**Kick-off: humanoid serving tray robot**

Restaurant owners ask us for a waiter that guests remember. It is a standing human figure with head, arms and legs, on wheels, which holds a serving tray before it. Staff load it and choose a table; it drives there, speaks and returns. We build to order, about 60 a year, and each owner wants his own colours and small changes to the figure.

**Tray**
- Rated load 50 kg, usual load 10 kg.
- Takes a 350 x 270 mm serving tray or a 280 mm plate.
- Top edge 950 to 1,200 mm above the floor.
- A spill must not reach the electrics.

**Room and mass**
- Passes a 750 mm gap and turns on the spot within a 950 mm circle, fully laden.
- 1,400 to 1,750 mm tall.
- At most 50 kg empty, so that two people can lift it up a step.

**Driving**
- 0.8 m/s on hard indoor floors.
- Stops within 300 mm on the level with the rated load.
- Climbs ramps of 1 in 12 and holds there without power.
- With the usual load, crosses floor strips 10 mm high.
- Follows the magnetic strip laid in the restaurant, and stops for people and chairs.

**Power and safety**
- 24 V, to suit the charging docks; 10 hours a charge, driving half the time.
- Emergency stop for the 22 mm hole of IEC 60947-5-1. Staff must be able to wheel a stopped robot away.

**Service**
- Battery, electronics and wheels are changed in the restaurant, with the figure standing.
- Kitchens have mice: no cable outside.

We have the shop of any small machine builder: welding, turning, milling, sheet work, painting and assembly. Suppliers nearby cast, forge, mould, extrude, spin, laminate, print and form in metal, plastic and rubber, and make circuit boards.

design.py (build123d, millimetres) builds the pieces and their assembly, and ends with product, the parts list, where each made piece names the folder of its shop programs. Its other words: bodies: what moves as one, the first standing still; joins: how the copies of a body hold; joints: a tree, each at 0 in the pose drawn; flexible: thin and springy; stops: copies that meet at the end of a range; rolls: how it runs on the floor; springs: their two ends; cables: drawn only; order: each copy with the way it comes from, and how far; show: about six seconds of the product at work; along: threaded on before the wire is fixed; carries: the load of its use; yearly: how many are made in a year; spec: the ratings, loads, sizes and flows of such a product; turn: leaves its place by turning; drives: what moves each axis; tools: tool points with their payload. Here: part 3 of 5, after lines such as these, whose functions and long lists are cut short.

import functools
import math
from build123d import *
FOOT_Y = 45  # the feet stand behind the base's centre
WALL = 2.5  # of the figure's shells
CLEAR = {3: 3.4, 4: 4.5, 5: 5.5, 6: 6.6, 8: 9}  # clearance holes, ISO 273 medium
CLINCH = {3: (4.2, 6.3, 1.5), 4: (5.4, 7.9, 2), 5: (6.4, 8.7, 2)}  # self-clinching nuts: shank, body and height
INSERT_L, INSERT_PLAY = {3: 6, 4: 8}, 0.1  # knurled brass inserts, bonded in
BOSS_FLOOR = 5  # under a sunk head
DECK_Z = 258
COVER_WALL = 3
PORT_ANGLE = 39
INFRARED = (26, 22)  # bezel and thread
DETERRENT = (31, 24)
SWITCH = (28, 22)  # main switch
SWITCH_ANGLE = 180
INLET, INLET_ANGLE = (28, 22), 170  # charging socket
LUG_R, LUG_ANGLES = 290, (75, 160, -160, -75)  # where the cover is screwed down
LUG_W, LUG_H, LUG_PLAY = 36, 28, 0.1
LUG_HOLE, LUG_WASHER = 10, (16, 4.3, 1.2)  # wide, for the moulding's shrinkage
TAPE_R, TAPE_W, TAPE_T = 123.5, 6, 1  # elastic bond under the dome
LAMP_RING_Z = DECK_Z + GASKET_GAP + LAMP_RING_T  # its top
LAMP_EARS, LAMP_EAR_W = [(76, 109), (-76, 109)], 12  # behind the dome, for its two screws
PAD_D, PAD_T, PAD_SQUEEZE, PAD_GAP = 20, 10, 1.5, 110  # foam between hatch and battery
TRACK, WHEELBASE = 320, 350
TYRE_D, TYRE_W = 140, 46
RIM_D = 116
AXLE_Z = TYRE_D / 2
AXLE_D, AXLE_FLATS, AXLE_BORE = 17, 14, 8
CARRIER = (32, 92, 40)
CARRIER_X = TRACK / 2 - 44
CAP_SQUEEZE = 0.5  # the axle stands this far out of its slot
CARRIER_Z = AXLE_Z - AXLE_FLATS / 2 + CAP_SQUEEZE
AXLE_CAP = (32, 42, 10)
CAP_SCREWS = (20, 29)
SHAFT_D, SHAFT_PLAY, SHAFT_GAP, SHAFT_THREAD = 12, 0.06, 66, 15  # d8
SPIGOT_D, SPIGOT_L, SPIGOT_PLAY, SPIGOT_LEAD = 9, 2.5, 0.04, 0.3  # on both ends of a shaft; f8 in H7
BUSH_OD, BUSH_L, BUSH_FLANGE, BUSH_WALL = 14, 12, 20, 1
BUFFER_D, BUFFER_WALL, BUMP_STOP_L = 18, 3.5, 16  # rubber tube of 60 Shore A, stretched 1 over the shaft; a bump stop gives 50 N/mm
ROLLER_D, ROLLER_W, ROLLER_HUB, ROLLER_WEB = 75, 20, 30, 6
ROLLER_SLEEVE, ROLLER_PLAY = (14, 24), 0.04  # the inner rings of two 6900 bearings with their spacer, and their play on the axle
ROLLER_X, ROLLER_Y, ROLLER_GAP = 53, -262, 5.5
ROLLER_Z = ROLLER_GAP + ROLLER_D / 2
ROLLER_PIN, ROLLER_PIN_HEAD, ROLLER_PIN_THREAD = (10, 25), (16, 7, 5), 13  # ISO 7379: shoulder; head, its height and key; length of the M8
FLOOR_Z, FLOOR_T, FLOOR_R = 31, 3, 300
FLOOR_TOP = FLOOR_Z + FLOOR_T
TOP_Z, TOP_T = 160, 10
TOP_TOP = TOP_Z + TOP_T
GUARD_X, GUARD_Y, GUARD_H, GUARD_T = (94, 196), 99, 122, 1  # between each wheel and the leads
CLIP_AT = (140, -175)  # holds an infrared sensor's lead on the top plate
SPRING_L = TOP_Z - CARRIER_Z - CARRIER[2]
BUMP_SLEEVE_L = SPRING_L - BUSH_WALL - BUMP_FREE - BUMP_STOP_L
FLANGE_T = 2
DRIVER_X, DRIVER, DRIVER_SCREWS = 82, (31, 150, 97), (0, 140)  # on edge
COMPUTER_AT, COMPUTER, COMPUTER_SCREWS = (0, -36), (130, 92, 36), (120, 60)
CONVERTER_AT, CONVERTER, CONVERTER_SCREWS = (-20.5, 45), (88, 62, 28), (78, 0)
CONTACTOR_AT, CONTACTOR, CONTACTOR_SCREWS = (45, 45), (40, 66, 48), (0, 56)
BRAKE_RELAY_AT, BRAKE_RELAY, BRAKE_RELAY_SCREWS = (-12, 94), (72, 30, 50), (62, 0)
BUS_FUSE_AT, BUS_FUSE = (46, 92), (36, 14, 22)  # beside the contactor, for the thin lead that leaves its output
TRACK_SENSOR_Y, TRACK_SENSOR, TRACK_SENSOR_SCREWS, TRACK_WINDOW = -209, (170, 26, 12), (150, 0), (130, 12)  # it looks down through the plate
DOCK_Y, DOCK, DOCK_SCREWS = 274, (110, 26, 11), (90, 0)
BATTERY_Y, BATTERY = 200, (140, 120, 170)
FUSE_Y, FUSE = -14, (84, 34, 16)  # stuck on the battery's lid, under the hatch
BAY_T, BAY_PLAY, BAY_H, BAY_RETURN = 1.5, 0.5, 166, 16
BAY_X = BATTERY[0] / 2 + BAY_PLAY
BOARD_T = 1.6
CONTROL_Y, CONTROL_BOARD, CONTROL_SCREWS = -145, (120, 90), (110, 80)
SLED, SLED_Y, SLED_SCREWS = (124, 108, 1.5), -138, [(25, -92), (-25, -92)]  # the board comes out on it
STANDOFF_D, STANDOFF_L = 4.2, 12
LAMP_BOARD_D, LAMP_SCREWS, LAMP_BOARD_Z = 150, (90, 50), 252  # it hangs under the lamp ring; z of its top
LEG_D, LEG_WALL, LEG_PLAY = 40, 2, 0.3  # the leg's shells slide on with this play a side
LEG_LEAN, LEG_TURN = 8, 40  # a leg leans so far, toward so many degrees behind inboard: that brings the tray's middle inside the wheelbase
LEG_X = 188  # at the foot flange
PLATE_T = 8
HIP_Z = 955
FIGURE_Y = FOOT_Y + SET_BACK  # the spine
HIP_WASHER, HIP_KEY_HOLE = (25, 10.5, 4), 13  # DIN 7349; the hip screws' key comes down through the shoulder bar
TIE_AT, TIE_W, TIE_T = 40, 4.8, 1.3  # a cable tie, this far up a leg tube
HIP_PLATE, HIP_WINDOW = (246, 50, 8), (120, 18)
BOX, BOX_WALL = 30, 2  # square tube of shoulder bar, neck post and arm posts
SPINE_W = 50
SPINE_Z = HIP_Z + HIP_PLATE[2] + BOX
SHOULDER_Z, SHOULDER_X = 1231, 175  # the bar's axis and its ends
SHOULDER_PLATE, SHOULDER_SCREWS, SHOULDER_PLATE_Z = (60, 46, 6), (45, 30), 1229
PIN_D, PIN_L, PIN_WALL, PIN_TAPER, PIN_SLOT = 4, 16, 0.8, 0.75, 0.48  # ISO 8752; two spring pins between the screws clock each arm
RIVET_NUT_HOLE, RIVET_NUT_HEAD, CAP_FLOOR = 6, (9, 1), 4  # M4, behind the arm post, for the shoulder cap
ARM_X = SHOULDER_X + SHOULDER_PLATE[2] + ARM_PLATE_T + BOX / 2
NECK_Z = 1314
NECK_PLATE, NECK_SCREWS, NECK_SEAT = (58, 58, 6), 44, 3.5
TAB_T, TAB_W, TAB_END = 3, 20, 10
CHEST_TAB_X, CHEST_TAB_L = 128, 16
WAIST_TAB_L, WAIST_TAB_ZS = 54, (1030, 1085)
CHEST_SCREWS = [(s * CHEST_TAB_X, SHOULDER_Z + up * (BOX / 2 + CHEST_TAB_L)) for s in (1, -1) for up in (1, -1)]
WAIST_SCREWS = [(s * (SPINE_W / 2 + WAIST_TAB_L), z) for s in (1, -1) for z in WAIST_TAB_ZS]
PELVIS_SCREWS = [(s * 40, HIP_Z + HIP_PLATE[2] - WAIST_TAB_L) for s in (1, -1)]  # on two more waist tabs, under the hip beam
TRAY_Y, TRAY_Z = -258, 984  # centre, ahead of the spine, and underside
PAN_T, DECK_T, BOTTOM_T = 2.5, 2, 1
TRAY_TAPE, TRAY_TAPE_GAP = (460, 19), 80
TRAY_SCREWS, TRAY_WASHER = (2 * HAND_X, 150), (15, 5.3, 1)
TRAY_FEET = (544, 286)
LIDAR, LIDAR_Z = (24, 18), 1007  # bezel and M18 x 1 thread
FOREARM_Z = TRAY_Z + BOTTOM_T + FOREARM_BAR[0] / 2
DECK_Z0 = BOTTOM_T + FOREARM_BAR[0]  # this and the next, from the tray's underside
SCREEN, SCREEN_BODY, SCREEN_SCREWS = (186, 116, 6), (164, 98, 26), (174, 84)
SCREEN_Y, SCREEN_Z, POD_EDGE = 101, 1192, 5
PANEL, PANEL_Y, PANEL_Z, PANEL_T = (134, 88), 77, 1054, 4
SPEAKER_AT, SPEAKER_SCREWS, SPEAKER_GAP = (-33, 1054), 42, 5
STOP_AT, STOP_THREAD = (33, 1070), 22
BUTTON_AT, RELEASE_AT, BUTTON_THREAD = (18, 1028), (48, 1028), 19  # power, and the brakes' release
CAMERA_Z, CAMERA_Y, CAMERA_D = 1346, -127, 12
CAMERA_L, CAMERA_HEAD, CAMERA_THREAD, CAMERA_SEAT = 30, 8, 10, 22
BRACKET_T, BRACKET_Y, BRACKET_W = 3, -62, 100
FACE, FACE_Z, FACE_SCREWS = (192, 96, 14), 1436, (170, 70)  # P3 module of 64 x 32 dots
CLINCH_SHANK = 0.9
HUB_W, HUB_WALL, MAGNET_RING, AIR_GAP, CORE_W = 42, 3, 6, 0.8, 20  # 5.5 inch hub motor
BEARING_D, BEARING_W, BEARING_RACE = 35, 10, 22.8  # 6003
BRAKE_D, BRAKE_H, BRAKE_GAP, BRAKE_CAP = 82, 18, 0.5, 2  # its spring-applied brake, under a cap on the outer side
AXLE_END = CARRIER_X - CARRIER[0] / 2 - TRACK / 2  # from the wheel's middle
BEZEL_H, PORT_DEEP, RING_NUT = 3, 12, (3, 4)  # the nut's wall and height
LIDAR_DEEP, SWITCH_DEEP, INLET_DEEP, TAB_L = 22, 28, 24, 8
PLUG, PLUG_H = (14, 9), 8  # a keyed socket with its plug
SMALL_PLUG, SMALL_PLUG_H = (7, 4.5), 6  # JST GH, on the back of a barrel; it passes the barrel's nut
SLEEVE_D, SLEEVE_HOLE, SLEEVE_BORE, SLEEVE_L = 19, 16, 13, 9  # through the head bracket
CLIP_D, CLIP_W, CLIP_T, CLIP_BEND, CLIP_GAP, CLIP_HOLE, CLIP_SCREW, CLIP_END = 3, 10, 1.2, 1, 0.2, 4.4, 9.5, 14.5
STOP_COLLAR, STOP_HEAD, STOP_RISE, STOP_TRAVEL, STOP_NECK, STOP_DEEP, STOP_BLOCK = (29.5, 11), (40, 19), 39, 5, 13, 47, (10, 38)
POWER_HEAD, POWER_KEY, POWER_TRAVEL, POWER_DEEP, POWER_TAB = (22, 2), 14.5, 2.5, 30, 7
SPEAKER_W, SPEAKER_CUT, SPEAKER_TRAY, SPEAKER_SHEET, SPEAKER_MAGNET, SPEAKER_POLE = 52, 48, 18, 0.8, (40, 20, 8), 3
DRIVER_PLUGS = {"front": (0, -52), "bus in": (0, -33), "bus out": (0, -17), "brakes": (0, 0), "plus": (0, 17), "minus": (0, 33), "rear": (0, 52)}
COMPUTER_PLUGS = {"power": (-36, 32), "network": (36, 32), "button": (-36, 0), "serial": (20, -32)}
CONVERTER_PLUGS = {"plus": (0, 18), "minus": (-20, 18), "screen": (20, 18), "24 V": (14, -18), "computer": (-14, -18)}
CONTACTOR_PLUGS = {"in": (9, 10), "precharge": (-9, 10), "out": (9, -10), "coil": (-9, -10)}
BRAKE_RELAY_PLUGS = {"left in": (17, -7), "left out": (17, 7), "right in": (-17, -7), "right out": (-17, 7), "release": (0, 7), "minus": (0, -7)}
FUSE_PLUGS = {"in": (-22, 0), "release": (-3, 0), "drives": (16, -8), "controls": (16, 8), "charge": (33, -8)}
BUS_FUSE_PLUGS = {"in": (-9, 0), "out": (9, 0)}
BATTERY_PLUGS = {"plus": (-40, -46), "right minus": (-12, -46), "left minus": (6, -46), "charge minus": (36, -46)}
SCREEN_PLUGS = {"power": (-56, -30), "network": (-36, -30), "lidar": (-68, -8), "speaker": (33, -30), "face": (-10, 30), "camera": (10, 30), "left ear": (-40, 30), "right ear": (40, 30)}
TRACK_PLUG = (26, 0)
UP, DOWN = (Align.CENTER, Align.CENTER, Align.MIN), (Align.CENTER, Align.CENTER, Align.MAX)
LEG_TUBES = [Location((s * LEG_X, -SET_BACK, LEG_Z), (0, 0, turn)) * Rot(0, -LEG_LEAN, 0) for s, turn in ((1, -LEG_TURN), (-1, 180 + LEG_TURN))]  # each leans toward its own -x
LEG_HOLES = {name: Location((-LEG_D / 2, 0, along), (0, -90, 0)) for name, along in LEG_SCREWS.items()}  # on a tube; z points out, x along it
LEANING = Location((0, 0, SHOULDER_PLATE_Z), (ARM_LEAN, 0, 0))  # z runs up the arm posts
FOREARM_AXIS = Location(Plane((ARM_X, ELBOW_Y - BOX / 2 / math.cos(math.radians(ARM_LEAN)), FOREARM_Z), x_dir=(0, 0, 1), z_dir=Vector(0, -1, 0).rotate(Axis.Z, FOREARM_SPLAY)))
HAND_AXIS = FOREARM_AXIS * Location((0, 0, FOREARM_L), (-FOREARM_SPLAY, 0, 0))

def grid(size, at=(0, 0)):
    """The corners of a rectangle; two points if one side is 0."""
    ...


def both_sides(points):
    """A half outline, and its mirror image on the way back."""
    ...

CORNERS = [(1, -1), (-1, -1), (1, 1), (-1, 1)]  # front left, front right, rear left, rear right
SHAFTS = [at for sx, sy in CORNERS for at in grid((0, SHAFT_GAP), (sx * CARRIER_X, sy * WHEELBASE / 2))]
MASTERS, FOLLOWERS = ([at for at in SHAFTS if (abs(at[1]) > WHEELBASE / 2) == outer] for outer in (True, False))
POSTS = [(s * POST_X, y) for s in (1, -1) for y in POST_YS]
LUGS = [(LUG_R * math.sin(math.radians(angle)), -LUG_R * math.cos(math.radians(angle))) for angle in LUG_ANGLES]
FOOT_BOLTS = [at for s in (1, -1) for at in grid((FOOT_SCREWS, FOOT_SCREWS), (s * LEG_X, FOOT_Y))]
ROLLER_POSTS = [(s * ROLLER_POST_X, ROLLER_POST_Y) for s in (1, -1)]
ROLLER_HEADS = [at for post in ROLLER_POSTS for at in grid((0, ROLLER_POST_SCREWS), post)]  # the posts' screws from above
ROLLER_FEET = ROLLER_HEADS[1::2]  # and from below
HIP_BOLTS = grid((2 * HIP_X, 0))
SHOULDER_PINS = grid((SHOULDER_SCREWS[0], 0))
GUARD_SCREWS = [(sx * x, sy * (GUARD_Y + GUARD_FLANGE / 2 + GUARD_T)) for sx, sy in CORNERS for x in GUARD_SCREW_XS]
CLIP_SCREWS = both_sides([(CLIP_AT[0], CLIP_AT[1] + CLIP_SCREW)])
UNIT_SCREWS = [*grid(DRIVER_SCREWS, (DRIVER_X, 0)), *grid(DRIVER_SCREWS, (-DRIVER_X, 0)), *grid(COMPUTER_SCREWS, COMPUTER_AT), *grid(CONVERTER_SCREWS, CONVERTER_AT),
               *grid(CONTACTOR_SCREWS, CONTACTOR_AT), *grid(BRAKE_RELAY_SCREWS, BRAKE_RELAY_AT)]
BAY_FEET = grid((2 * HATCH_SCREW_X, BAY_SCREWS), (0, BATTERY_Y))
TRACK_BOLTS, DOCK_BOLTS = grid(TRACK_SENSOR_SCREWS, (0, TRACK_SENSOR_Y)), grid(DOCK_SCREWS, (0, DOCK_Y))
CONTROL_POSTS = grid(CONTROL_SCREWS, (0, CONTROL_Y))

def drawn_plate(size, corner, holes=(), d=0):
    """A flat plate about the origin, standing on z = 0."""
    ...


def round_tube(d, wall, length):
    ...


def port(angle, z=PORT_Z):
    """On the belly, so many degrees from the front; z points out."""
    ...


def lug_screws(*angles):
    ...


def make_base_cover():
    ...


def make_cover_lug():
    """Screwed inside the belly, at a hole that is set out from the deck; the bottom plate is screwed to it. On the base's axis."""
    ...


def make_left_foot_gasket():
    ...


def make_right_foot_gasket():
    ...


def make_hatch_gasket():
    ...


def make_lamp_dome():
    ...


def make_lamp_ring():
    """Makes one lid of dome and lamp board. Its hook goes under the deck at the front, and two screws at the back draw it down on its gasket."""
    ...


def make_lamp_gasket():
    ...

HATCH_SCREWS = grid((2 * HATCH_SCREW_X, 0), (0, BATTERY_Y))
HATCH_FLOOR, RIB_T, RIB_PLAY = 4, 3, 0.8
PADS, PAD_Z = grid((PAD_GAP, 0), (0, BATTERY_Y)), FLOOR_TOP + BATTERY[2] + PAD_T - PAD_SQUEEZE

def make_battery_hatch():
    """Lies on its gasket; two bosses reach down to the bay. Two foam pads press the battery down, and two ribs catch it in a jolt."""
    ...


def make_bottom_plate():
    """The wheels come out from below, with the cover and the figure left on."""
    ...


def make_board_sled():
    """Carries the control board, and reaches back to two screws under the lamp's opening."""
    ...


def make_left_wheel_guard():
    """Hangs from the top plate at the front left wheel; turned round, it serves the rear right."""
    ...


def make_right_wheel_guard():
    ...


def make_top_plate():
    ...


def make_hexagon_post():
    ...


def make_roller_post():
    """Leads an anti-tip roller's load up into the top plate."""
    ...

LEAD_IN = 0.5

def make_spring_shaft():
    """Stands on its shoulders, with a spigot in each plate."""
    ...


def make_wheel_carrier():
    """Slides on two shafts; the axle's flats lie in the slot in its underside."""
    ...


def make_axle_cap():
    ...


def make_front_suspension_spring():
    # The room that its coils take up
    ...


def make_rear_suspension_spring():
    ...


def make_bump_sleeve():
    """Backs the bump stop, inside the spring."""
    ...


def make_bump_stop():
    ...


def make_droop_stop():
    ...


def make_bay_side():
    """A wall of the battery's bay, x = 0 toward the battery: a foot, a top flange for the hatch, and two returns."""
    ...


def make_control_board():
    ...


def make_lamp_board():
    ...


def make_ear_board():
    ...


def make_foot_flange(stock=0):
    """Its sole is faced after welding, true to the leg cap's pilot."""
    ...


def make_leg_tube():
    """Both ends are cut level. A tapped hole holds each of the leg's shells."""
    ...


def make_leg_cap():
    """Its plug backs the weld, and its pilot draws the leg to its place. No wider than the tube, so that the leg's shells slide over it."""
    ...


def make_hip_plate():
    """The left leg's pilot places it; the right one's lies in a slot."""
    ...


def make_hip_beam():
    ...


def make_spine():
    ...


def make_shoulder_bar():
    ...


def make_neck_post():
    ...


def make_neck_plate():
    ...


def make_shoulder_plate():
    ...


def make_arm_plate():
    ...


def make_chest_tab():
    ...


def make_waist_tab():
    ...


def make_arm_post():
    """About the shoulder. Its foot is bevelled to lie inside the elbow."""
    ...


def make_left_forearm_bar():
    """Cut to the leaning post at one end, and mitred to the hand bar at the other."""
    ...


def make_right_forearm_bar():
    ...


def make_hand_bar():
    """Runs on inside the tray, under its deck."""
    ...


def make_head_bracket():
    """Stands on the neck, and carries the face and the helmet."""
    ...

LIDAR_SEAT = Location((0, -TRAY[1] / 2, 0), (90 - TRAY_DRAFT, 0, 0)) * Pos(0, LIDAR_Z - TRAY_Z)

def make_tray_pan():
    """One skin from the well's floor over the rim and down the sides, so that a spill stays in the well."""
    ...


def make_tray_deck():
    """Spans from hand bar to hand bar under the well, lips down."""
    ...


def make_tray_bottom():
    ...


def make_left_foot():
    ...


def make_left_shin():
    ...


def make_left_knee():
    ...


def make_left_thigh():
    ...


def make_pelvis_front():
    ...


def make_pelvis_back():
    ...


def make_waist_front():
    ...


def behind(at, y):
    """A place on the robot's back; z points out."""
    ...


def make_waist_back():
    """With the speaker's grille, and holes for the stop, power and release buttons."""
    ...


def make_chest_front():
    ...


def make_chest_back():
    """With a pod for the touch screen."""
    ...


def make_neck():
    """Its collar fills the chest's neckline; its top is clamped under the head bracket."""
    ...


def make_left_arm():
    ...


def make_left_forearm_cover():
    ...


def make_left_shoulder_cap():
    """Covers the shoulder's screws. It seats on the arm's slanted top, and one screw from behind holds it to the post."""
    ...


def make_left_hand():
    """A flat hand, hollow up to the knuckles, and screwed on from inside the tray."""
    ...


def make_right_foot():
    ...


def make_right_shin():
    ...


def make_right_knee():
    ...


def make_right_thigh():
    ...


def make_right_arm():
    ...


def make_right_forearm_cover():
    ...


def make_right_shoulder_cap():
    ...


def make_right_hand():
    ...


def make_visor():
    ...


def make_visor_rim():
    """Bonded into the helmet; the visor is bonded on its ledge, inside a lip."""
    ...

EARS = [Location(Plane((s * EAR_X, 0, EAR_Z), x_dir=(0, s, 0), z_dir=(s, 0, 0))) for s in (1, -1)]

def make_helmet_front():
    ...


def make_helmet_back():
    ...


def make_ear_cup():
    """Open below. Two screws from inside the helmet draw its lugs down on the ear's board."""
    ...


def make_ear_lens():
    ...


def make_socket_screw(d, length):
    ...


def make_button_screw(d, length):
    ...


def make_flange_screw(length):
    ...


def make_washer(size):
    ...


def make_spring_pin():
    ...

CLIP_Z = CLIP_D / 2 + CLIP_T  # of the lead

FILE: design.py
def make_lead_clip():
    r, bend, upper = (CLIP_D + CLIP_T) / 2, CLIP_BEND + CLIP_T / 2, 1.5 * CLIP_T + CLIP_GAP  # to the middle of the band
    fall = math.degrees(math.asin((CLIP_Z - upper - bend) / (r + bend)))
    x = (r + bend) * math.cos(math.radians(fall))
    with BuildPart() as clip:
        with BuildLine(Plane.XZ) as path:
            Line((CLIP_END, CLIP_T / 2), (0, CLIP_T / 2))
            CenterArc((0, CLIP_Z), r, -90, -270 - fall)
            CenterArc((x, upper + bend), bend, 180 - fall, 90 + fall)
            Line((x, upper), (CLIP_END, upper))
        with BuildSketch(Plane(origin=(CLIP_END, 0, CLIP_T / 2), x_dir=(0, 1, 0), z_dir=(-1, 0, 0))):
            Rectangle(CLIP_W, CLIP_T)
        sweep(path=path.line)
        with Locations((CLIP_SCREW, 0)):
            Cylinder(CLIP_HOLE / 2, CLIP_W, mode=Mode.SUBTRACT)
        fillet(clip.edges().filter_by(Axis.Z).group_by(Axis.X)[-1], 0.4 * CLIP_W)
    return clip.part


def make_insert(d):
    with BuildPart() as insert:
        Cylinder((d + 1) / 2, INSERT_L[d], align=DOWN)
        Hole(d / 2)
    return insert.part


def make_clinch_nut(d):
    with BuildPart() as nut:
        Cylinder(CLINCH[d][1] / 2, CLINCH[d][2], align=UP)
        Cylinder(CLINCH[d][0] / 2, CLINCH_SHANK, align=DOWN)
        Hole(d / 2)
    return nut.part


RIVET_NUT_DEEP, RIVET_NUT_THREAD = 10, 4.5


def make_rivet_nut():
    # Swollen to its hole; the collar that folds behind the wall is left off
    with BuildPart() as nut:
        Cylinder(RIVET_NUT_HEAD[0] / 2, RIVET_NUT_HEAD[1], align=UP)
        Cylinder(RIVET_NUT_HOLE / 2, RIVET_NUT_DEEP, align=DOWN)
        with Locations((0, 0, RIVET_NUT_HEAD[1])):
            CounterBoreHole(4 / 2, 4.7 / 2, RIVET_NUT_HEAD[1] + RIVET_NUT_DEEP - RIVET_NUT_THREAD)
    return nut.part


def make_battery_pad():
    with BuildPart() as pad:
        Cylinder(PAD_D / 2, PAD_T, align=DOWN)
    return pad.part


TIE_LEADS = (8, LEG_D / 2 + 2.6)  # how far apart the outer leads lie under the tie, and how far behind the tube's axis


def make_cable_tie():
    """Round a leg tube and the leads behind it."""
    with BuildSketch() as bundle:
        Circle(LEG_D / 2)
        Polygon(*both_sides([(0.8 * LEG_D / 2, 0.6 * LEG_D / 2), (TIE_LEADS[0], TIE_LEADS[1] + 2.6)]), align=None)
    with BuildPart() as tie:
        with BuildSketch():
            offset(bundle.sketch, TIE_T)
            add(bundle.sketch, mode=Mode.SUBTRACT)
        extrude(amount=TIE_W / 2, both=True)
        with Locations((0, -LEG_D / 2 - TIE_T / 2)):
            Box(8, 5.6, 7.9, align=(Align.CENTER, Align.MAX, Align.CENTER))
    return tie.part


def make_board_standoff():
    return round_tube(STANDOFF_D, (STANDOFF_D - 3) / 2, STANDOFF_L)


def make_anti_tip_roller():
    # Its bearings' outer rings are drawn as part of the hub; balls and seals are left off
    with BuildPart() as roller:
        Cylinder(ROLLER_D / 2, ROLLER_W)
        fillet(roller.edges().filter_by(GeomType.CIRCLE), 3)
        Hole(ROLLER_D / 2 - ROLLER_WEB)
        Cylinder(ROLLER_D / 2 - ROLLER_WEB, ROLLER_WEB)
        Cylinder(ROLLER_HUB / 2, ROLLER_W)
        Hole(ROLLER_SLEEVE[0] / 2 + ROLLER_PLAY)
    return roller.part


def make_roller_bearing_inner():
    with BuildPart() as sleeve:
        Cylinder(ROLLER_SLEEVE[0] / 2, ROLLER_SLEEVE[1])
        Hole((ROLLER_PIN[0] + ROLLER_PLAY) / 2)
        chamfer(sleeve.edges().filter_by(GeomType.CIRCLE), SPIGOT_LEAD)
    return sleeve.part


def make_roller_axle():
    """A shoulder screw; its shoulder seats on z = 0."""
    (d, length), (head, height, key) = ROLLER_PIN, ROLLER_PIN_HEAD
    with BuildPart() as screw:
        Cylinder(8 / 2, ROLLER_PIN_THREAD, align=DOWN)
        Cylinder(d / 2, length, align=UP)
        with Locations((0, 0, length)):
            Cylinder(head / 2, height, align=UP)
        chamfer([screw.edges().sort_by(Axis.Z)[k] for k in (0, -1)], 0.8)
        with BuildSketch(Plane.XY.offset(length + height)):
            RegularPolygon(key / 2, 6, major_radius=False)
        extrude(amount=-0.6 * height, mode=Mode.SUBTRACT)
    return screw.part


def make_tray_foot():
    with BuildPart() as foot:
        Cone(4.2, 5, 3, align=DOWN)
    return foot.part


def make_tray_tape():
    with BuildPart() as tape:
        Box(*TRAY_TAPE, TAPE_T, align=UP)
    return tape.part


def make_lamp_tape():
    with BuildPart() as tape:
        Cylinder(TAPE_R, TAPE_T, align=UP)
        Hole(TAPE_R - TAPE_W)
    return tape.part


def make_cable_sleeve():
    with BuildPart() as sleeve:
        Cylinder(SLEEVE_D / 2, 1, align=UP)
        Cylinder(SLEEVE_HOLE / 2, SLEEVE_L, align=DOWN)
        Hole(SLEEVE_BORE / 2)
    return sleeve.part


def make_flanged_bush():
    with BuildPart() as bush:
        with Locations((0, 0, BUSH_WALL)):
            Cylinder(BUSH_OD / 2, BUSH_L, align=DOWN)
        chamfer(bush.edges().sort_by(Axis.Z)[0], 0.3)
        Cylinder(BUSH_FLANGE / 2, BUSH_WALL, align=UP)
        Hole(SHAFT_D / 2)
    return bush.part

def make_motor_stator():
    """The wound core on its hollow axle, which has two flats; z points outboard from the wheel's middle."""
    core, shoulder, end = RIM_D / 2 - MAGNET_RING - AIR_GAP, HUB_W / 2 - BEARING_W, HUB_W / 2 + BRAKE_GAP + BRAKE_H
    with BuildPart() as stator:
        with BuildSketch(Plane.XZ):
            Polygon((AXLE_BORE / 2, AXLE_END), (AXLE_D / 2, AXLE_END), (AXLE_D / 2, -shoulder), (10.5, -shoulder), (10.5, -2), (26, -2), (26, -CORE_W / 2), (core, -CORE_W / 2),
                    (core, CORE_W / 2), (26, CORE_W / 2), (26, 2), (10.5, 2), (10.5, shoulder), (AXLE_D / 2, shoulder), (AXLE_D / 2, end), (0, end), (0, 0), (AXLE_BORE / 2, 0), align=None)
        revolve(axis=Axis.Z)
        with Locations((0, 0, AXLE_END)):
            with GridLocations(AXLE_FLATS + 4, 0, 2, 1):
                Box(4, AXLE_D, CARRIER[0], align=UP, mode=Mode.SUBTRACT)
        with PolarLocations(core - 7, 24):
            Box(16, 2.5, CORE_W, mode=Mode.SUBTRACT)  # between the teeth
    return stator.part


def make_motor_rotor():
    """The magnet ring, which is the wheel's rim, between two lids that hold the bearings; the outer lid has a cap over the brake."""
    r, w, seat = RIM_D / 2, HUB_W / 2, BEARING_D / 2
    cap, top = BRAKE_D / 2 + 2 * BRAKE_GAP, w + BRAKE_H + 3 * BRAKE_GAP
    with BuildPart() as rotor:
        with BuildSketch(Plane.XZ):
            Polygon((seat, -w), (r, -w), (r, w), (cap + BRAKE_CAP, w), (cap + BRAKE_CAP, top + BRAKE_CAP), (0, top + BRAKE_CAP), (0, top), (cap, top), (cap, w), (seat, w),
                    (seat, w - BEARING_W), (seat + 4, w - BEARING_W), (seat + 4, w - HUB_WALL), (r - MAGNET_RING, w - HUB_WALL), (r - MAGNET_RING, HUB_WALL - w),
                    (seat + 4, HUB_WALL - w), (seat + 4, BEARING_W - w), (seat, BEARING_W - w), align=None)
        revolve(axis=Axis.Z)
    return rotor.part


def make_hub_brake():
    """Its magnet body is fast on the axle; springs press its armature against the rotor's lid until the coil is fed."""
    # Springs, armature and lining are left off
    return round_tube(BRAKE_D, (BRAKE_D - AXLE_D) / 2, BRAKE_H)


def make_tyre():
    with BuildPart() as tyre:
        Cylinder(TYRE_D / 2, TYRE_W)
        fillet(tyre.edges().filter_by(GeomType.CIRCLE), 10)
        Hole(RIM_D / 2)
        with Locations((0, 0, -7), (0, 0, 7)):
            Torus(TYRE_D / 2, 1.5, mode=Mode.SUBTRACT)
    return tyre.part


def make_bearing_inner():
    # Balls and seals are left off
    return round_tube(BEARING_RACE, (BEARING_RACE - AXLE_D) / 2, BEARING_W)


def make_bearing_outer():
    return round_tube(BEARING_D, (BEARING_D - BEARING_RACE) / 2 - 0.05, BEARING_W)


def plugs(places, z, align=UP):
    """Keyed sockets with their plugs, on a face at z."""
    with BuildPart() as sockets:
        with Locations(*[(x, y, z) for x, y in places]):
            Box(*PLUG, PLUG_H, align=align)
            with Locations((0, PLUG[1] / 2)):
                Box(4, 2, PLUG_H, align=align)
    return sockets.part


def flanged_unit(size, screws, sockets, fins=0):
    """A case on a foot plate, whose screws lie beyond two of its sides."""
    along_x = size[0] - screws[0] <= size[1] - screws[1]
    case = (screws[0] - 10, size[1]) if along_x else (size[0], screws[1] - 10)
    with BuildPart() as unit:
        with BuildSketch():
            RectangleRounded(*case, 3)
        extrude(amount=size[2])
        add(drawn_plate((*size[:2], FLANGE_T), 3, grid(screws), CLEAR[4]))
        if fins:
            with Locations(*[(s * case[0] / 2, 0, size[2] / 2 + 5 * (k - fins // 2)) for s in (1, -1) for k in range(fins)]):
                Box(12, case[1], 2.5, mode=Mode.SUBTRACT)
        add(plugs(sockets.values(), size[2]))
    return unit.part


def make_motor_driver():
    return flanged_unit(DRIVER, DRIVER_SCREWS, DRIVER_PLUGS, 15)


def make_navigation_computer():
    return flanged_unit(COMPUTER, COMPUTER_SCREWS, COMPUTER_PLUGS, 5)


def make_converter():
    return flanged_unit(CONVERTER, CONVERTER_SCREWS, CONVERTER_PLUGS, 3)


def make_contactor():
    return flanged_unit(CONTACTOR, CONTACTOR_SCREWS, CONTACTOR_PLUGS)


def make_brake_relay():
    return flanged_unit(BRAKE_RELAY, BRAKE_RELAY_SCREWS, BRAKE_RELAY_PLUGS)


def fuse_box(size, sockets):
    with BuildPart() as holder:
        with BuildSketch():
            RectangleRounded(*size[:2], 3)
        extrude(amount=size[2])
        add(plugs(sockets.values(), size[2]))
    return holder.part


def make_fuse_holder():
    return fuse_box(FUSE, FUSE_PLUGS)


def make_bus_fuse_holder():
    return fuse_box(BUS_FUSE, BUS_FUSE_PLUGS)


def make_battery():
    with BuildPart() as battery:
        Box(*BATTERY, align=UP)
        fillet(battery.edges().filter_by(Axis.Z), 5)
        add(plugs(BATTERY_PLUGS.values(), BATTERY[2]))
        with BuildSketch(Plane.XZ.offset(-25)):  # its handle
            with Locations((0, BATTERY[2])):
                RectangleRounded(90, 44, 8)
                RectangleRounded(80, 34, 3, mode=Mode.SUBTRACT)
        extrude(amount=16)
    return battery.part


HUNG_THREAD = 9


def hung_bar(size, screws):
    """Held to the bottom plate by two tapped holes."""
    with BuildPart() as bar:
        Box(*size, align=DOWN)
        fillet(bar.edges().filter_by(Axis.Z), 4)
        with Locations(*grid(screws)):
            Hole(4 / 2, HUNG_THREAD)
    return bar.part


def make_track_sensor():
    with BuildPart() as sensor:
        add(hung_bar(TRACK_SENSOR, TRACK_SENSOR_SCREWS), rotation=(180, 0, 0))
        add(plugs([TRACK_PLUG], TRACK_SENSOR[2]))
    return sensor.part


def make_dock_contacts():
    with BuildPart() as block:
        add(hung_bar(DOCK, DOCK_SCREWS))
        with Locations(*[(x, 0, -DOCK[2]) for x, _ in grid((DOCK[0] / 2, 0))]):
            Box(30, DOCK[1] - 6, 2, align=DOWN)
    return block.part


def barrel(size, deep):
    """A threaded barrel behind a bezel with a sunk face."""
    bezel, thread = size
    with BuildPart() as sensor:
        Cylinder(bezel / 2, BEZEL_H, align=UP)
        fillet(sensor.edges().sort_by(Axis.Z)[-1], 1.5)
        Cylinder(thread / 2, deep, align=DOWN)
        with Locations((0, 0, BEZEL_H)):
            Cone(0.26 * bezel, 0.32 * bezel, 2, align=DOWN, mode=Mode.SUBTRACT)
    return sensor.part


def with_socket(sensor, deep):
    with BuildPart() as part:
        add(sensor)
        with Locations((0, 0, -deep)):
            Box(*SMALL_PLUG, SMALL_PLUG_H, align=DOWN)
    return part.part


def make_infrared_sensor():
    return with_socket(barrel(INFRARED, PORT_DEEP), PORT_DEEP)


def make_rodent_deterrent():
    return with_socket(barrel(DETERRENT, PORT_DEEP), PORT_DEEP)


def make_lidar():
    return with_socket(barrel(LIDAR, LIDAR_DEEP), LIDAR_DEEP)


SWITCH_TABS = grid((12, 0))


def tabbed_barrel(size, deep):
    """With two 6.3 tabs behind it."""
    with BuildPart() as part:
        add(barrel(size, deep - TAB_L))
        with Locations(*[(x, y, -deep) for x, y in SWITCH_TABS]):
            Box(0.8, 6.3, TAB_L, align=UP)
    return part.part


def make_charging_socket():
    with BuildPart() as inlet:
        add(tabbed_barrel(INLET, INLET_DEEP))
        with Locations(*[(x / 2, y, BEZEL_H) for x, y in SWITCH_TABS]):
            Hole(3.5 / 2, 12)
    return inlet.part


def make_main_switch():
    with BuildPart() as switch:
        add(tabbed_barrel(SWITCH, SWITCH_DEEP))
        with Locations((0, 0, 1)):
            Cylinder(6, 3, align=UP)
            Box(2, 8, 8, align=UP, mode=Mode.SUBTRACT)  # for the key
    return switch.part


def make_ring_nut(thread):
    with BuildPart() as nut:
        with BuildSketch():
            Circle(thread / 2 + RING_NUT[0])
            with PolarLocations(thread / 2 + RING_NUT[0], 6):
                Circle(1.2, mode=Mode.SUBTRACT)
            Circle(thread / 2, mode=Mode.SUBTRACT)
        extrude(amount=-RING_NUT[1])
    return nut.part


SMALL_THREAD, FACE_THREAD = 4.5, 8


def make_touch_screen():
    """Its bezel seats on z = 0."""
    with BuildPart() as screen:
        with BuildSketch():
            RectangleRounded(*SCREEN[:2], 7)
        extrude(amount=SCREEN[2])
        fillet(screen.edges().group_by(Axis.Z)[-1], 1)
        with Locations((0, 0, SCREEN[2])):
            Box(154, 86, 1, mode=Mode.SUBTRACT)  # 7 inch
        Box(*SCREEN_BODY, align=DOWN)
        with Locations(*grid(SCREEN_SCREWS)):
            Cylinder(3 / 2, SMALL_THREAD, align=UP, mode=Mode.SUBTRACT)
        add(plugs(SCREEN_PLUGS.values(), -SCREEN_BODY[2], DOWN))
    return screen.part


def make_face_panel():
    """Its back seats on z = 0."""
    with BuildPart() as panel:
        Box(*FACE, align=UP)
        with Locations(*grid(FACE_SCREWS)):
            Cylinder(3 / 2, FACE_THREAD, align=UP, mode=Mode.SUBTRACT)
        add(plugs([(0, 0)], 0, DOWN))
    return panel.part


def make_camera():
    with BuildPart() as camera:
        Cylinder(CAMERA_D / 2, CAMERA_HEAD, align=DOWN)
        chamfer(camera.edges().sort_by(Axis.Z)[-1], LEAD_IN)
        Cylinder(CAMERA_THREAD / 2, CAMERA_L, align=DOWN)
        Cone(3, 5, 1.5, align=DOWN, mode=Mode.SUBTRACT)
    return with_socket(camera.part, CAMERA_L)


def make_stop_body():
    with BuildPart() as body:
        Cylinder(STOP_COLLAR[0] / 2, STOP_COLLAR[1], align=UP)
        fillet(body.edges().sort_by(Axis.Z)[-1], 1.2)
        Cylinder(STOP_THREAD / 2, STOP_NECK, align=DOWN)
        with Locations((0, 0, STOP_COLLAR[1])):
            Hole(9.15, STOP_TRAVEL + 1)
    return body.part


def make_stop_head():
    with BuildPart() as head:
        with Locations((0, 0, STOP_RISE)):
            Cylinder(STOP_HEAD[0] / 2, STOP_HEAD[1], align=DOWN)
        fillet(head.edges().sort_by(Axis.Z)[-1], STOP_HEAD[1] / 2)
        with Locations((0, 0, STOP_COLLAR[1] - 1)):
            Cylinder(9, STOP_HEAD[1], align=UP)
    return head.part


def make_stop_contacts():
    with BuildPart() as contacts:
        with Locations((0, 0, -STOP_NECK)):
            Box(STOP_COLLAR[0], STOP_COLLAR[0], 6, align=DOWN)
            with GridLocations(STOP_BLOCK[0], 0, 2, 1):
                with Locations((0, 0, -6)):
                    Box(STOP_BLOCK[0] - 0.3, STOP_BLOCK[1], STOP_DEEP - STOP_NECK - 6, align=DOWN)
        with Locations(*[(x, y, -STOP_DEEP) for x, y in grid((STOP_BLOCK[0], STOP_BLOCK[1] - 10))]):
            Cylinder(3.25, 2, mode=Mode.SUBTRACT)  # terminal screws
    return contacts.part


def make_power_button_body():
    with BuildPart() as body:
        Cylinder(POWER_HEAD[0] / 2, POWER_HEAD[1], align=UP)
        chamfer(body.edges().sort_by(Axis.Z)[-1], 0.8)
        Cylinder(BUTTON_THREAD / 2, 16, align=DOWN)
        Cylinder(BUTTON_THREAD / 2 - 1, POWER_DEEP, align=DOWN)
        with Locations(*[(x, 0, -POWER_DEEP) for x in (-4.75, 0, 4.75)]):
            Box(0.5, 2.8, POWER_TAB, align=DOWN)
        with Locations((0, 0, POWER_HEAD[1])):
            Hole(POWER_KEY / 2 + 0.1, 2 * POWER_TRAVEL)
    return body.part


def make_power_button_key():
    with BuildPart() as key:
        with Locations((0, 0, POWER_HEAD[1] - POWER_TRAVEL)):
            Cylinder(POWER_KEY / 2, POWER_TRAVEL + 0.3, align=UP)
    return key.part


def make_speaker_frame():
    mouth, floor, t = SPEAKER_CUT / 2 - 1.5, SPEAKER_CUT / 2 - 2, SPEAKER_SHEET
    with BuildPart() as frame:
        with BuildSketch(Plane.XZ):
            Polygon((0, -SPEAKER_TRAY), (floor, -SPEAKER_TRAY), (mouth + t, 0), (SPEAKER_W / 2, 0), (SPEAKER_W / 2, t), (mouth, t), (floor - t, t - SPEAKER_TRAY), (0, t - SPEAKER_TRAY), align=None)
        revolve(axis=Axis.Z)
        with BuildSketch():
            RectangleRounded(SPEAKER_SCREWS + 7, SPEAKER_SCREWS + 7, 3.5)
            Circle(SPEAKER_W / 2 - 1, mode=Mode.SUBTRACT)
            with GridLocations(SPEAKER_SCREWS, SPEAKER_SCREWS, 2, 2):
                Circle(CLEAR[3] / 2, mode=Mode.SUBTRACT)
        extrude(amount=t)
        with Locations((0, 0, -SPEAKER_TRAY)):
            Cylinder(SPEAKER_MAGNET[0] / 2 - 1, SPEAKER_POLE, align=DOWN)
            Box(10, SPEAKER_CUT - 2, 1, align=(Align.CENTER, Align.CENTER, Align.MAX))  # carries the tags
    return frame.part


def make_speaker_magnet():
    with BuildPart() as magnet:
        with Locations((0, 0, -SPEAKER_TRAY - SPEAKER_POLE)):
            Cylinder(SPEAKER_MAGNET[0] / 2, SPEAKER_MAGNET[2] + SPEAKER_POLE, align=DOWN)
        chamfer(magnet.edges().filter_by(GeomType.CIRCLE), LEAD_IN)
    return magnet.part


def make_speaker_cone():
    mouth, coil, low, t = SPEAKER_CUT / 2 - 1.5, SPEAKER_MAGNET[1] / 2, 3 - SPEAKER_TRAY, SPEAKER_SHEET
    face = [(mouth + 1.5, t), (mouth - 4, t), (coil, low), (0, low + 3)]
    with BuildPart() as cone:
        with BuildSketch(Plane.XZ):
            Polygon(*face[::-1], *[(r, z + 0.6) for r, z in face], align=None)
        revolve(axis=Axis.Z)
    return cone.part


# ---------------------------------------------------------------- places

FIGURE = Pos(0, FIGURE_Y, 0)
FLIP = Rot(180, 0, 0)
TO_FRONT, TO_BACK = Rot(90, 0, 0), Rot(-90, 0, 0)  # z points to -y, to +y
ARMS = [FIGURE, FIGURE * Pos(0, 0, FOREARM_Z) * Rot(0, 180, 0) * Pos(0, 0, -FOREARM_Z)]
ACROSS = Location(Plane.YZ)  # z points to +x
SHOULDERS = [FIGURE * LEANING * Rot(0, 0, turn) * ACROSS for turn in (0, 180)]  # z points outward
ON_TRAY = FIGURE * Pos(0, TRAY_Y, TRAY_Z)
ON_SCREEN = FIGURE * behind((0, SCREEN_Z), SCREEN_Y)
ON_STOP, ON_BUTTON, ON_RELEASE = (FIGURE * behind(at, PANEL_Y) for at in (STOP_AT, BUTTON_AT, RELEASE_AT))
ON_SPEAKER = FIGURE * behind(SPEAKER_AT, PANEL_Y - WALL - SPEAKER_GAP - 3 - SPEAKER_SHEET)
ON_FACE = FIGURE * Pos(0, BRACKET_Y, FACE_Z) * TO_FRONT
ON_CAMERA = FIGURE * Pos(0, CAMERA_Y, CAMERA_Z) * TO_FRONT
ON_LIDAR = ON_TRAY * LIDAR_SEAT
ON_EARS = [FIGURE * ear for ear in EARS]
ON_DRIVERS = [Pos(s * DRIVER_X, 0, FLOOR_TOP) for s in (1, -1)]
ON_COMPUTER, ON_CONVERTER, ON_CONTACTOR, ON_BRAKE_RELAY, ON_BUS_FUSE = (Pos(*at, FLOOR_TOP) for at in (COMPUTER_AT, CONVERTER_AT, CONTACTOR_AT, BRAKE_RELAY_AT, BUS_FUSE_AT))
ON_TRACK = Pos(0, TRACK_SENSOR_Y, FLOOR_TOP)
ON_TIES = [FIGURE * tube * Location((0, 0, TIE_AT), (0, 0, turn)) for tube, turn in zip(LEG_TUBES, (LEG_TURN, 180 - LEG_TURN))]
ON_POSTS = [FIGURE * LEANING * Pos(s * ARM_X, 0, 0) for s in (1, -1)]
ON_BATTERY = Pos(0, BATTERY_Y, FLOOR_TOP)
ON_FUSE = ON_BATTERY * Pos(0, FUSE_Y, BATTERY[2])
ON_CONTROL = Pos(0, CONTROL_Y, FLOOR_TOP + STANDOFF_L)
ON_LAMP = Pos(0, 0, LAMP_BOARD_Z - BOARD_T)
ROLLERS = [Location((s * ROLLER_X, ROLLER_Y, ROLLER_Z), (0, -s * 90, 0)) for s in (1, -1)]  # z points inboard
WHEELS = [Location(Plane((sx * TRACK / 2, sy * WHEELBASE / 2, AXLE_Z), x_dir=(0, 0, 1), z_dir=(sx, 0, 0))) for sx, sy in CORNERS]
CARRIERS = [Pos(sx * CARRIER_X, sy * WHEELBASE / 2, CARRIER_Z) for sx, sy in CORNERS]
CAP_Z = -CAP_SQUEEZE - AXLE_CAP[2]
BEARINGS = [wheel * Pos(0, 0, z) for wheel in WHEELS for z in (-HUB_W / 2, HUB_W / 2 - BEARING_W)]
NUT_SAG = 0.8  # a ring nut's edges meet the curved cover first
CHEST_TABS = [Location(Plane((x, 0, z - math.copysign(CHEST_TAB_L, z - SHOULDER_Z)), x_dir=(0, 0, z - SHOULDER_Z), z_dir=(0, 1, 0))) for x, z in CHEST_SCREWS]
WAIST_TABS = [Location(Plane((math.copysign(SPINE_W / 2, x), 0, z), x_dir=(x, 0, 0), z_dir=(0, 1, 0))) for x, z in WAIST_SCREWS]
PELVIS_TABS = [Location(Plane((x, 0, z + WAIST_TAB_L), x_dir=(0, 0, -1), z_dir=(0, 1, 0))) for x, z in PELVIS_SCREWS]


def on(base, points, z=0):
    return [base * Pos(x, y, z) for x, y in points]


def level(points, z, turn=Pos()):
    return [Pos(x, y, z) * turn for x, y in points]


def upright(points, y, turn=TO_BACK):
    """Places on the figure, given by x and z."""
    return [FIGURE * Pos(x, y, z) * turn for x, z in points]


if __name__ == "__main__":
    base_cover, cover_lug, lamp_tape, lamp_dome, battery_hatch = make_base_cover(), make_cover_lug(), make_lamp_tape(), make_lamp_dome(), make_battery_hatch()
    bottom_plate, top_plate, hexagon_post, spring_shaft = make_bottom_plate(), make_top_plate(), make_hexagon_post(), make_spring_shaft()
    board_sled, bump_sleeve, battery_pad, lamp_ring, lamp_gasket = make_board_sled(), make_bump_sleeve(), make_battery_pad(), make_lamp_ring(), make_lamp_gasket()
    roller_post, anti_tip_roller, roller_bearing_inner, roller_axle = make_roller_post(), make_anti_tip_roller(), make_roller_bearing_inner(), make_roller_axle()
    brake_relay, bus_fuse_holder, charging_socket = make_brake_relay(), make_bus_fuse_holder(), make_charging_socket()
    left_wheel_guard, right_wheel_guard, lead_clip, hub_brake = make_left_wheel_guard(), make_right_wheel_guard(), make_lead_clip(), make_hub_brake()
    left_foot_gasket, right_foot_gasket, hatch_gasket = make_left_foot_gasket(), make_right_foot_gasket(), make_hatch_gasket()
    wheel_carrier, axle_cap, flanged_bush = make_wheel_carrier(), make_axle_cap(), make_flanged_bush()
    front_suspension_spring, rear_suspension_spring, bump_stop, droop_stop = make_front_suspension_spring(), make_rear_suspension_spring(), make_bump_stop(), make_droop_stop()
    motor_stator, motor_rotor, tyre, bearing_inner, bearing_outer = make_motor_stator(), make_motor_rotor(), make_tyre(), make_bearing_inner(), make_bearing_outer()
    bay_side, battery, motor_driver, navigation_computer = make_bay_side(), make_battery(), make_motor_driver(), make_navigation_computer()
    converter, contactor, fuse_holder, main_switch = make_converter(), make_contactor(), make_fuse_holder(), make_main_switch()
    track_sensor, dock_contacts, infrared_sensor, rodent_deterrent = make_track_sensor(), make_dock_contacts(), make_infrared_sensor(), make_rodent_deterrent()
    control_board, lamp_board, ear_board, board_standoff = make_control_board(), make_lamp_board(), make_ear_board(), make_board_standoff()
    foot_flange, leg_tube, leg_cap, hip_plate, hip_beam, spine = make_foot_flange(), make_leg_tube(), make_leg_cap(), make_hip_plate(), make_hip_beam(), make_spine()
    shoulder_bar, shoulder_plate, neck_post, neck_plate = make_shoulder_bar(), make_shoulder_plate(), make_neck_post(), make_neck_plate()
    chest_tab, waist_tab, head_bracket = make_chest_tab(), make_waist_tab(), make_head_bracket()
    arm_plate, arm_post, left_forearm_bar, right_forearm_bar, hand_bar = make_arm_plate(), make_arm_post(), make_left_forearm_bar(), make_right_forearm_bar(), make_hand_bar()
    tray_pan, tray_deck, tray_bottom, tray_tape, tray_foot, lidar = make_tray_pan(), make_tray_deck(), make_tray_bottom(), make_tray_tape(), make_tray_foot(), make_lidar()
    left_foot, left_shin, left_knee, left_thigh = make_left_foot(), make_left_shin(), make_left_knee(), make_left_thigh()
    right_foot, right_shin, right_knee, right_thigh = make_right_foot(), make_right_shin(), make_right_knee(), make_right_thigh()
    pelvis_front, pelvis_back, waist_front, waist_back = make_pelvis_front(), make_pelvis_back(), make_waist_front(), make_waist_back()
    chest_front, chest_back, neck = make_chest_front(), make_chest_back(), make_neck()
    left_arm, left_forearm_cover, left_shoulder_cap, left_hand = make_left_arm(), make_left_forearm_cover(), make_left_shoulder_cap(), make_left_hand()
    right_arm, right_forearm_cover, right_shoulder_cap, right_hand = make_right_arm(), make_right_forearm_cover(), make_right_shoulder_cap(), make_right_hand()
    helmet_front, helmet_back, visor, visor_rim, ear_cup, ear_lens = make_helmet_front(), make_helmet_back(), make_visor(), make_visor_rim(), make_ear_cup(), make_ear_lens()
    touch_screen, face_panel, camera = make_touch_screen(), make_face_panel(), make_camera()
    cable_sleeve, cable_tie, rivet_nut, spring_pin = make_cable_sleeve(), make_cable_tie(), make_rivet_nut(), make_spring_pin()
    stop_body, stop_head, stop_contacts, power_button_body, power_button_key = make_stop_body(), make_stop_head(), make_stop_contacts(), make_power_button_body(), make_power_button_key()
    speaker_frame, speaker_magnet, speaker_cone = make_speaker_frame(), make_speaker_magnet(), make_speaker_cone()
    nut_18, nut_19, nut_22, nut_24 = make_ring_nut(LIDAR[1]), make_ring_nut(BUTTON_THREAD), make_ring_nut(INFRARED[1]), make_ring_nut(DETERRENT[1])
    nut_10, m3x6, m3x8, m3x20 = make_ring_nut(CAMERA_THREAD), make_socket_screw(3, 6), make_socket_screw(3, 8), make_socket_screw(3, 20)
    m4x8, m4x10, m4x12, m4x16 = make_socket_screw(4, 8), make_socket_screw(4, 10), make_socket_screw(4, 12), make_socket_screw(4, 16)
    m5x16, m5x20, m6x12, m8x20, m10x20 = make_socket_screw(5, 16), make_socket_screw(5, 20), make_socket_screw(6, 12), make_socket_screw(8, 20), make_socket_screw(10, 20)
    lug_screw, lamp_screw, tray_screw, bottom_screw, top_screw = make_button_screw(4, 10), make_button_screw(4, 16), make_button_screw(5, 50), make_flange_screw(12), make_flange_screw(20)
    cover_washer, tray_washer, hip_washer = make_washer(LUG_WASHER), make_washer(TRAY_WASHER), make_washer(HIP_WASHER)
    insert_3, insert_4, clinch_4, clinch_5 = make_insert(3), make_insert(4), make_clinch_nut(4), make_clinch_nut(5)
    in_cover = Pos(0, 0, -COVER_WALL - NUT_SAG)

    assembly = Compound(children=[
        Pos(0, 0, FLOOR_Z) * bottom_plate,  # Bottom plate-1
        Pos(0, 0, TOP_Z) * top_plate,  # Top plate-1
        *[at * hexagon_post for at in level(POSTS, FLOOR_TOP)],  # Hexagon post
        *[at * spring_shaft for at in level(SHAFTS, FLOOR_TOP)],  # Spring shaft
        *[at * roller_post for at in level(ROLLER_POSTS, FLOOR_TOP)],  # Roller post
        *[at * anti_tip_roller for at in ROLLERS],  # Anti-tip roller
        *[at * roller_bearing_inner for at in ROLLERS],  # Roller bearing inner ring
        *[at * Pos(0, 0, -ROLLER_PIN[1] / 2) * roller_axle for at in ROLLERS],  # Roller screw with thread lock
        *[at * bottom_screw for at in level(MASTERS + POSTS + ROLLER_FEET + FOLLOWERS, FLOOR_Z, FLIP)],  # Bottom screw with thread lock
        *[at * top_screw for at in level(SHAFTS + POSTS + ROLLER_HEADS, TOP_TOP)],  # Top screw with thread lock
        *[at * droop_stop for at in level(SHAFTS, FLOOR_TOP)],  # Droop stop
        *[at * bump_sleeve for at in level(SHAFTS, TOP_Z - BUMP_SLEEVE_L)],  # Bump sleeve
        *[at * bump_stop for at in level(SHAFTS, TOP_Z - BUMP_SLEEVE_L - BUMP_STOP_L)],  # Bump stop
        *[Rot(0, 0, turn) * left_wheel_guard for turn in (0, 180)],  # Left wheel guard
        *[Rot(0, 0, turn) * right_wheel_guard for turn in (0, 180)],  # Right wheel guard
        *[at * m4x8 for at in level(GUARD_SCREWS, TOP_Z - GUARD_T, FLIP)],  # Guard screw with thread lock
        *[at * lead_clip for at in level(both_sides([CLIP_AT]), TOP_TOP, Rot(0, 0, 90))],  # Lead clip
        *[at * m4x10 for at in level(CLIP_SCREWS, TOP_TOP + 2 * CLIP_T + CLIP_GAP)],  # Clip screw with thread lock
        *[at * front_suspension_spring for at in level(SHAFTS[:4], TOP_Z - SPRING_L)],  # Front suspension spring
        *[at * rear_suspension_spring for at in level(SHAFTS[4:], TOP_Z - SPRING_L)],  # Rear suspension spring
        *[at * wheel_carrier for at in CARRIERS],  # Wheel carrier
        *[at * flanged_bush for at in level(SHAFTS, CARRIER_Z + CARRIER[2])],  # Upper bush
        *[at * flanged_bush for at in level(SHAFTS, CARRIER_Z, FLIP)],  # Lower bush
        *[at * Pos(0, 0, CAP_Z) * axle_cap for at in CARRIERS],  # Axle cap
        *[at * FLIP * m5x20 for carrier in CARRIERS for at in on(carrier, grid(CAP_SCREWS), CAP_Z)],  # Axle cap screw with thread lock
        *[at * motor_stator for at in WHEELS],  # Hub motor stator
        *[at * motor_rotor for at in WHEELS],  # Hub motor rotor
        *[at * Pos(0, 0, HUB_W / 2 + BRAKE_GAP) * hub_brake for at in WHEELS],  # Hub brake
        *[at * tyre for at in WHEELS],  # Tyre
        *[at * bearing_inner for at in BEARINGS],  # Hub bearing inner ring
        *[at * bearing_outer for at in BEARINGS],  # Hub bearing outer ring

        *[at * clinch_4 for at in level(UNIT_SCREWS + SLED_SCREWS, FLOOR_Z, FLIP)],  # Unit nut
        *[at * motor_driver for at in ON_DRIVERS],  # Motor driver
        ON_COMPUTER * navigation_computer,  # Navigation computer-1
        ON_CONVERTER * converter,  # Converter-1
        ON_CONTACTOR * contactor,  # Contactor-1
        ON_BRAKE_RELAY * brake_relay,  # Brake relay-1
        ON_BUS_FUSE * bus_fuse_holder,  # Bus fuse holder-1
        *[at * m4x8 for at in level(UNIT_SCREWS, FLOOR_TOP + FLANGE_T)],  # Unit screw with thread lock
        ON_TRACK * track_sensor,  # Track sensor-1
        *[at * m4x10 for at in level(TRACK_BOLTS, FLOOR_Z, FLIP)],  # Track sensor screw with thread lock
        Pos(0, DOCK_Y, FLOOR_Z) * dock_contacts,  # Dock contacts-1
        *[at * m4x10 for at in level(DOCK_BOLTS, FLOOR_TOP)],  # Underside screw

        Pos(0, 0, FLOOR_TOP) * board_sled,  # Board sled-1
        *[at * m4x8 for at in level(SLED_SCREWS, FLOOR_TOP + SLED[2])],  # Sled screw with thread lock
        *[at * board_standoff for at in level(CONTROL_POSTS, FLOOR_TOP)],  # Board standoff
        ON_CONTROL * control_board,  # Control board-1
        *[at * m3x6 for at in on(ON_CONTROL, grid(CONTROL_SCREWS), BOARD_T)],  # Control board screw
        *[ON_BATTERY * Rot(0, 0, turn) * Pos(BAY_X, 0, 0) * bay_side for turn in (180, 0)],  # Bay side
        *[at * clinch_4 for at in level(BAY_FEET, FLOOR_Z, FLIP)],  # Bay nut
        *[at * m4x8 for at in level(BAY_FEET, FLOOR_TOP + BAY_T)],  # Bay screw with thread lock
        *[at * clinch_4 for at in level(HATCH_SCREWS, FLOOR_TOP + BAY_H - BAY_T, FLIP)],  # Hatch nut
        ON_BATTERY * battery,  # Battery-1
        ON_FUSE * fuse_holder,  # Fuse holder-1

        Pos() * base_cover,  # Base cover-1
        *[Rot(0, 0, angle) * cover_lug for angle in LUG_ANGLES],  # Cover lug
        *[at * Pos(0, 0, -COVER_WALL - 2 * LUG_PLAY) * insert_4 for at in lug_screws(*LUG_ANGLES)],  # Wall insert
        *[at * lug_screw for at in lug_screws(*LUG_ANGLES)],  # Lug screw with thread lock
        *[at * insert_4 for at in level(LUGS, FLOOR_TOP, FLIP)],  # Lug insert
        *[at * cover_washer for at in level(LUGS, FLOOR_Z, FLIP)],  # Cover washer
        *[at * m4x12 for at in level(LUGS, FLOOR_Z - LUG_WASHER[2], FLIP)],  # Cover screw with thread lock
        Pos() * left_foot_gasket,  # Left foot gasket-1
        Pos() * right_foot_gasket,  # Right foot gasket-1
        Pos() * hatch_gasket,  # Hatch gasket-1
        Pos(0, 0, DECK_Z) * lamp_gasket,  # Lamp gasket-1
        *[at * rivet_nut for at in level(LAMP_EARS, DECK_Z)],  # Deck rivet nut
        Pos() * lamp_ring,  # Lamp ring-1
        *[at * lamp_screw for at in level(LAMP_EARS, LAMP_RING_Z)],  # Lamp screw with nylon patch
        *[at * insert_3 for at in level(grid(LAMP_SCREWS), LAMP_BOARD_Z, FLIP)],  # Lamp insert
        ON_LAMP * lamp_board,  # Lamp board-1
        *[at * FLIP * m3x6 for at in on(ON_LAMP, grid(LAMP_SCREWS))],  # Lamp board screw
        Pos(0, 0, LAMP_RING_Z) * lamp_tape,  # Lamp tape-1
        Pos(0, 0, LAMP_RING_Z + TAPE_T) * lamp_dome,  # Lamp dome-1
        Pos() * battery_hatch,  # Battery hatch-1
        *[at * battery_pad for at in level(PADS, PAD_Z)],  # Battery pad
        *[at * m4x10 for at in level(HATCH_SCREWS, FLOOR_TOP + BAY_H + HATCH_FLOOR)],  # Hatch screw with thread lock
        *[port(s * PORT_ANGLE) * infrared_sensor for s in (1, -1)],  # Infrared sensor
        *[port(s * PORT_ANGLE) * in_cover * nut_22 for s in (1, -1)],  # Infrared sensor nut
        port(0) * rodent_deterrent,  # Rodent deterrent-1
        port(0) * in_cover * nut_24,  # Rodent deterrent nut-1
        port(SWITCH_ANGLE) * main_switch,  # Main switch-1
        port(SWITCH_ANGLE) * in_cover * nut_22,  # Main switch nut-1
        port(INLET_ANGLE) * charging_socket,  # Charging socket-1
        port(INLET_ANGLE) * in_cover * nut_22,  # Charging socket nut-1

        *[Pos(s * LEG_X, FOOT_Y, TOP_TOP) * foot_flange for s in (1, -1)],  # Foot flange
        *[FIGURE * at * leg_tube for at in LEG_TUBES],  # Leg tube
        *[at * leg_cap for at in on(FIGURE, HIP_BOLTS[::-1], HIP_Z - PLATE_T)],  # Leg cap
        *[at * m8x20 for at in level(FOOT_BOLTS, TOP_Z, FLIP)],  # Foot screw with thread lock
        *[at * cable_tie for at in ON_TIES],  # Cable tie
        FIGURE * Pos(0, 0, HIP_Z) * hip_plate,  # Hip plate-1
        *[at * hip_washer for at in on(FIGURE, HIP_BOLTS, HIP_Z + HIP_PLATE[2])],  # Hip washer
        *[at * m10x20 for at in on(FIGURE, HIP_BOLTS, HIP_Z + HIP_PLATE[2] + HIP_WASHER[2])],  # Hip screw with thread lock
        FIGURE * Pos(0, 0, SPINE_Z - BOX / 2) * ACROSS * hip_beam,  # Hip beam-1
        FIGURE * Pos(0, 0, SPINE_Z) * spine,  # Spine-1
        FIGURE * Pos(0, 0, SHOULDER_Z) * ACROSS * shoulder_bar,  # Shoulder bar-1
        *[at * Pos(0, 0, SHOULDER_X) * shoulder_plate for at in SHOULDERS],  # Shoulder plate
        FIGURE * Pos(0, 0, SHOULDER_Z + BOX / 2) * neck_post,  # Neck post-1
        FIGURE * Pos(0, 0, NECK_Z - WALL - NECK_PLATE[2]) * neck_plate,  # Neck plate-1
        *[FIGURE * at * chest_tab for at in CHEST_TABS],  # Chest tab
        *[FIGURE * at * waist_tab for at in WAIST_TABS + PELVIS_TABS],  # Waist tab
        *[at * Pos(0, 0, SHOULDER_X + SHOULDER_PLATE[2]) * arm_plate for at in SHOULDERS],  # Arm plate
        *[at * spring_pin for shoulder in SHOULDERS for at in on(shoulder, SHOULDER_PINS, SHOULDER_X + PIN_L)],  # Arm pin
        *[at * m6x12 for shoulder in SHOULDERS for at in on(shoulder, grid(SHOULDER_SCREWS), ARM_X - BOX / 2)],  # Arm screw with thread lock
        *[at * arm_post for at in ON_POSTS],  # Arm post
        *[at * Pos(0, BOX / 2, 0) * TO_BACK * rivet_nut for at in ON_POSTS],  # Rivet nut
        *[at * Pos(0, BOX / 2 + RIVET_NUT_HEAD[1] + CAP_FLOOR, 0) * TO_BACK * m4x16 for at in ON_POSTS],  # Shoulder cap screw
        ARMS[0] * FOREARM_AXIS * left_forearm_bar,  # Left forearm bar-1
        ARMS[1] * FOREARM_AXIS * right_forearm_bar,  # Right forearm bar-1
        *[arm * HAND_AXIS * hand_bar for arm in ARMS],  # Hand bar

        ON_TRAY * tray_pan,  # Tray pan-1
        *[at * tray_tape for at in on(ON_TRAY, [(0, k * TRAY_TAPE_GAP) for k in (-1, 0, 1)], DECK_Z0 + DECK_T)],  # Tray tape
        ON_TRAY * Pos(0, 0, DECK_Z0 + DECK_T) * FLIP * tray_deck,  # Tray deck-1
        *[at * clinch_5 for at in on(ON_TRAY, grid(TRAY_SCREWS), DECK_Z0 + DECK_T)],  # Tray nut
        ON_TRAY * tray_bottom,  # Tray bottom-1
        *[at * tray_foot for at in on(ON_TRAY, grid(TRAY_FEET))],  # Tray foot
        *[at * FLIP * tray_washer for at in on(ON_TRAY, grid(TRAY_SCREWS))],  # Tray washer
        *[at * FLIP * tray_screw for at in on(ON_TRAY, grid(TRAY_SCREWS), -TRAY_WASHER[2])],  # Tray screw with thread lock
        ON_LIDAR * lidar,  # Lidar-1
        ON_LIDAR * Pos(0, 0, -PAN_T) * nut_18,  # Lidar nut-1

        FIGURE * left_foot,  # Left foot-1
        FIGURE * left_shin,  # Left shin-1
        FIGURE * left_knee,  # Left knee-1
        FIGURE * left_thigh,  # Left thigh-1
        FIGURE * right_foot,  # Right foot-1
        FIGURE * right_shin,  # Right shin-1
        FIGURE * right_knee,  # Right knee-1
        FIGURE * right_thigh,  # Right thigh-1
        *[FIGURE * tube * at * Pos(0, 0, BOSS_FLOOR) * m4x10 for tube in LEG_TUBES for at in LEG_HOLES.values()],  # Leg shell screw with nylon patch
        FIGURE * pelvis_front,  # Pelvis front-1
        FIGURE * pelvis_back,  # Pelvis back-1
        *[at * insert_4 for at in upright(PELVIS_SCREWS, -TAB_T / 2)],  # Pelvis insert
        *[at * m4x16 for at in upright(PELVIS_SCREWS, TAB_T / 2 + BOSS_FLOOR)],  # Pelvis screw
        FIGURE * waist_front,  # Waist front-1
        FIGURE * waist_back,  # Waist back-1
        *[at * insert_4 for at in upright(WAIST_SCREWS, -TAB_T / 2)],  # Waist insert
        *[at * m4x16 for at in upright(WAIST_SCREWS, TAB_T / 2 + BOSS_FLOOR)],  # Waist screw
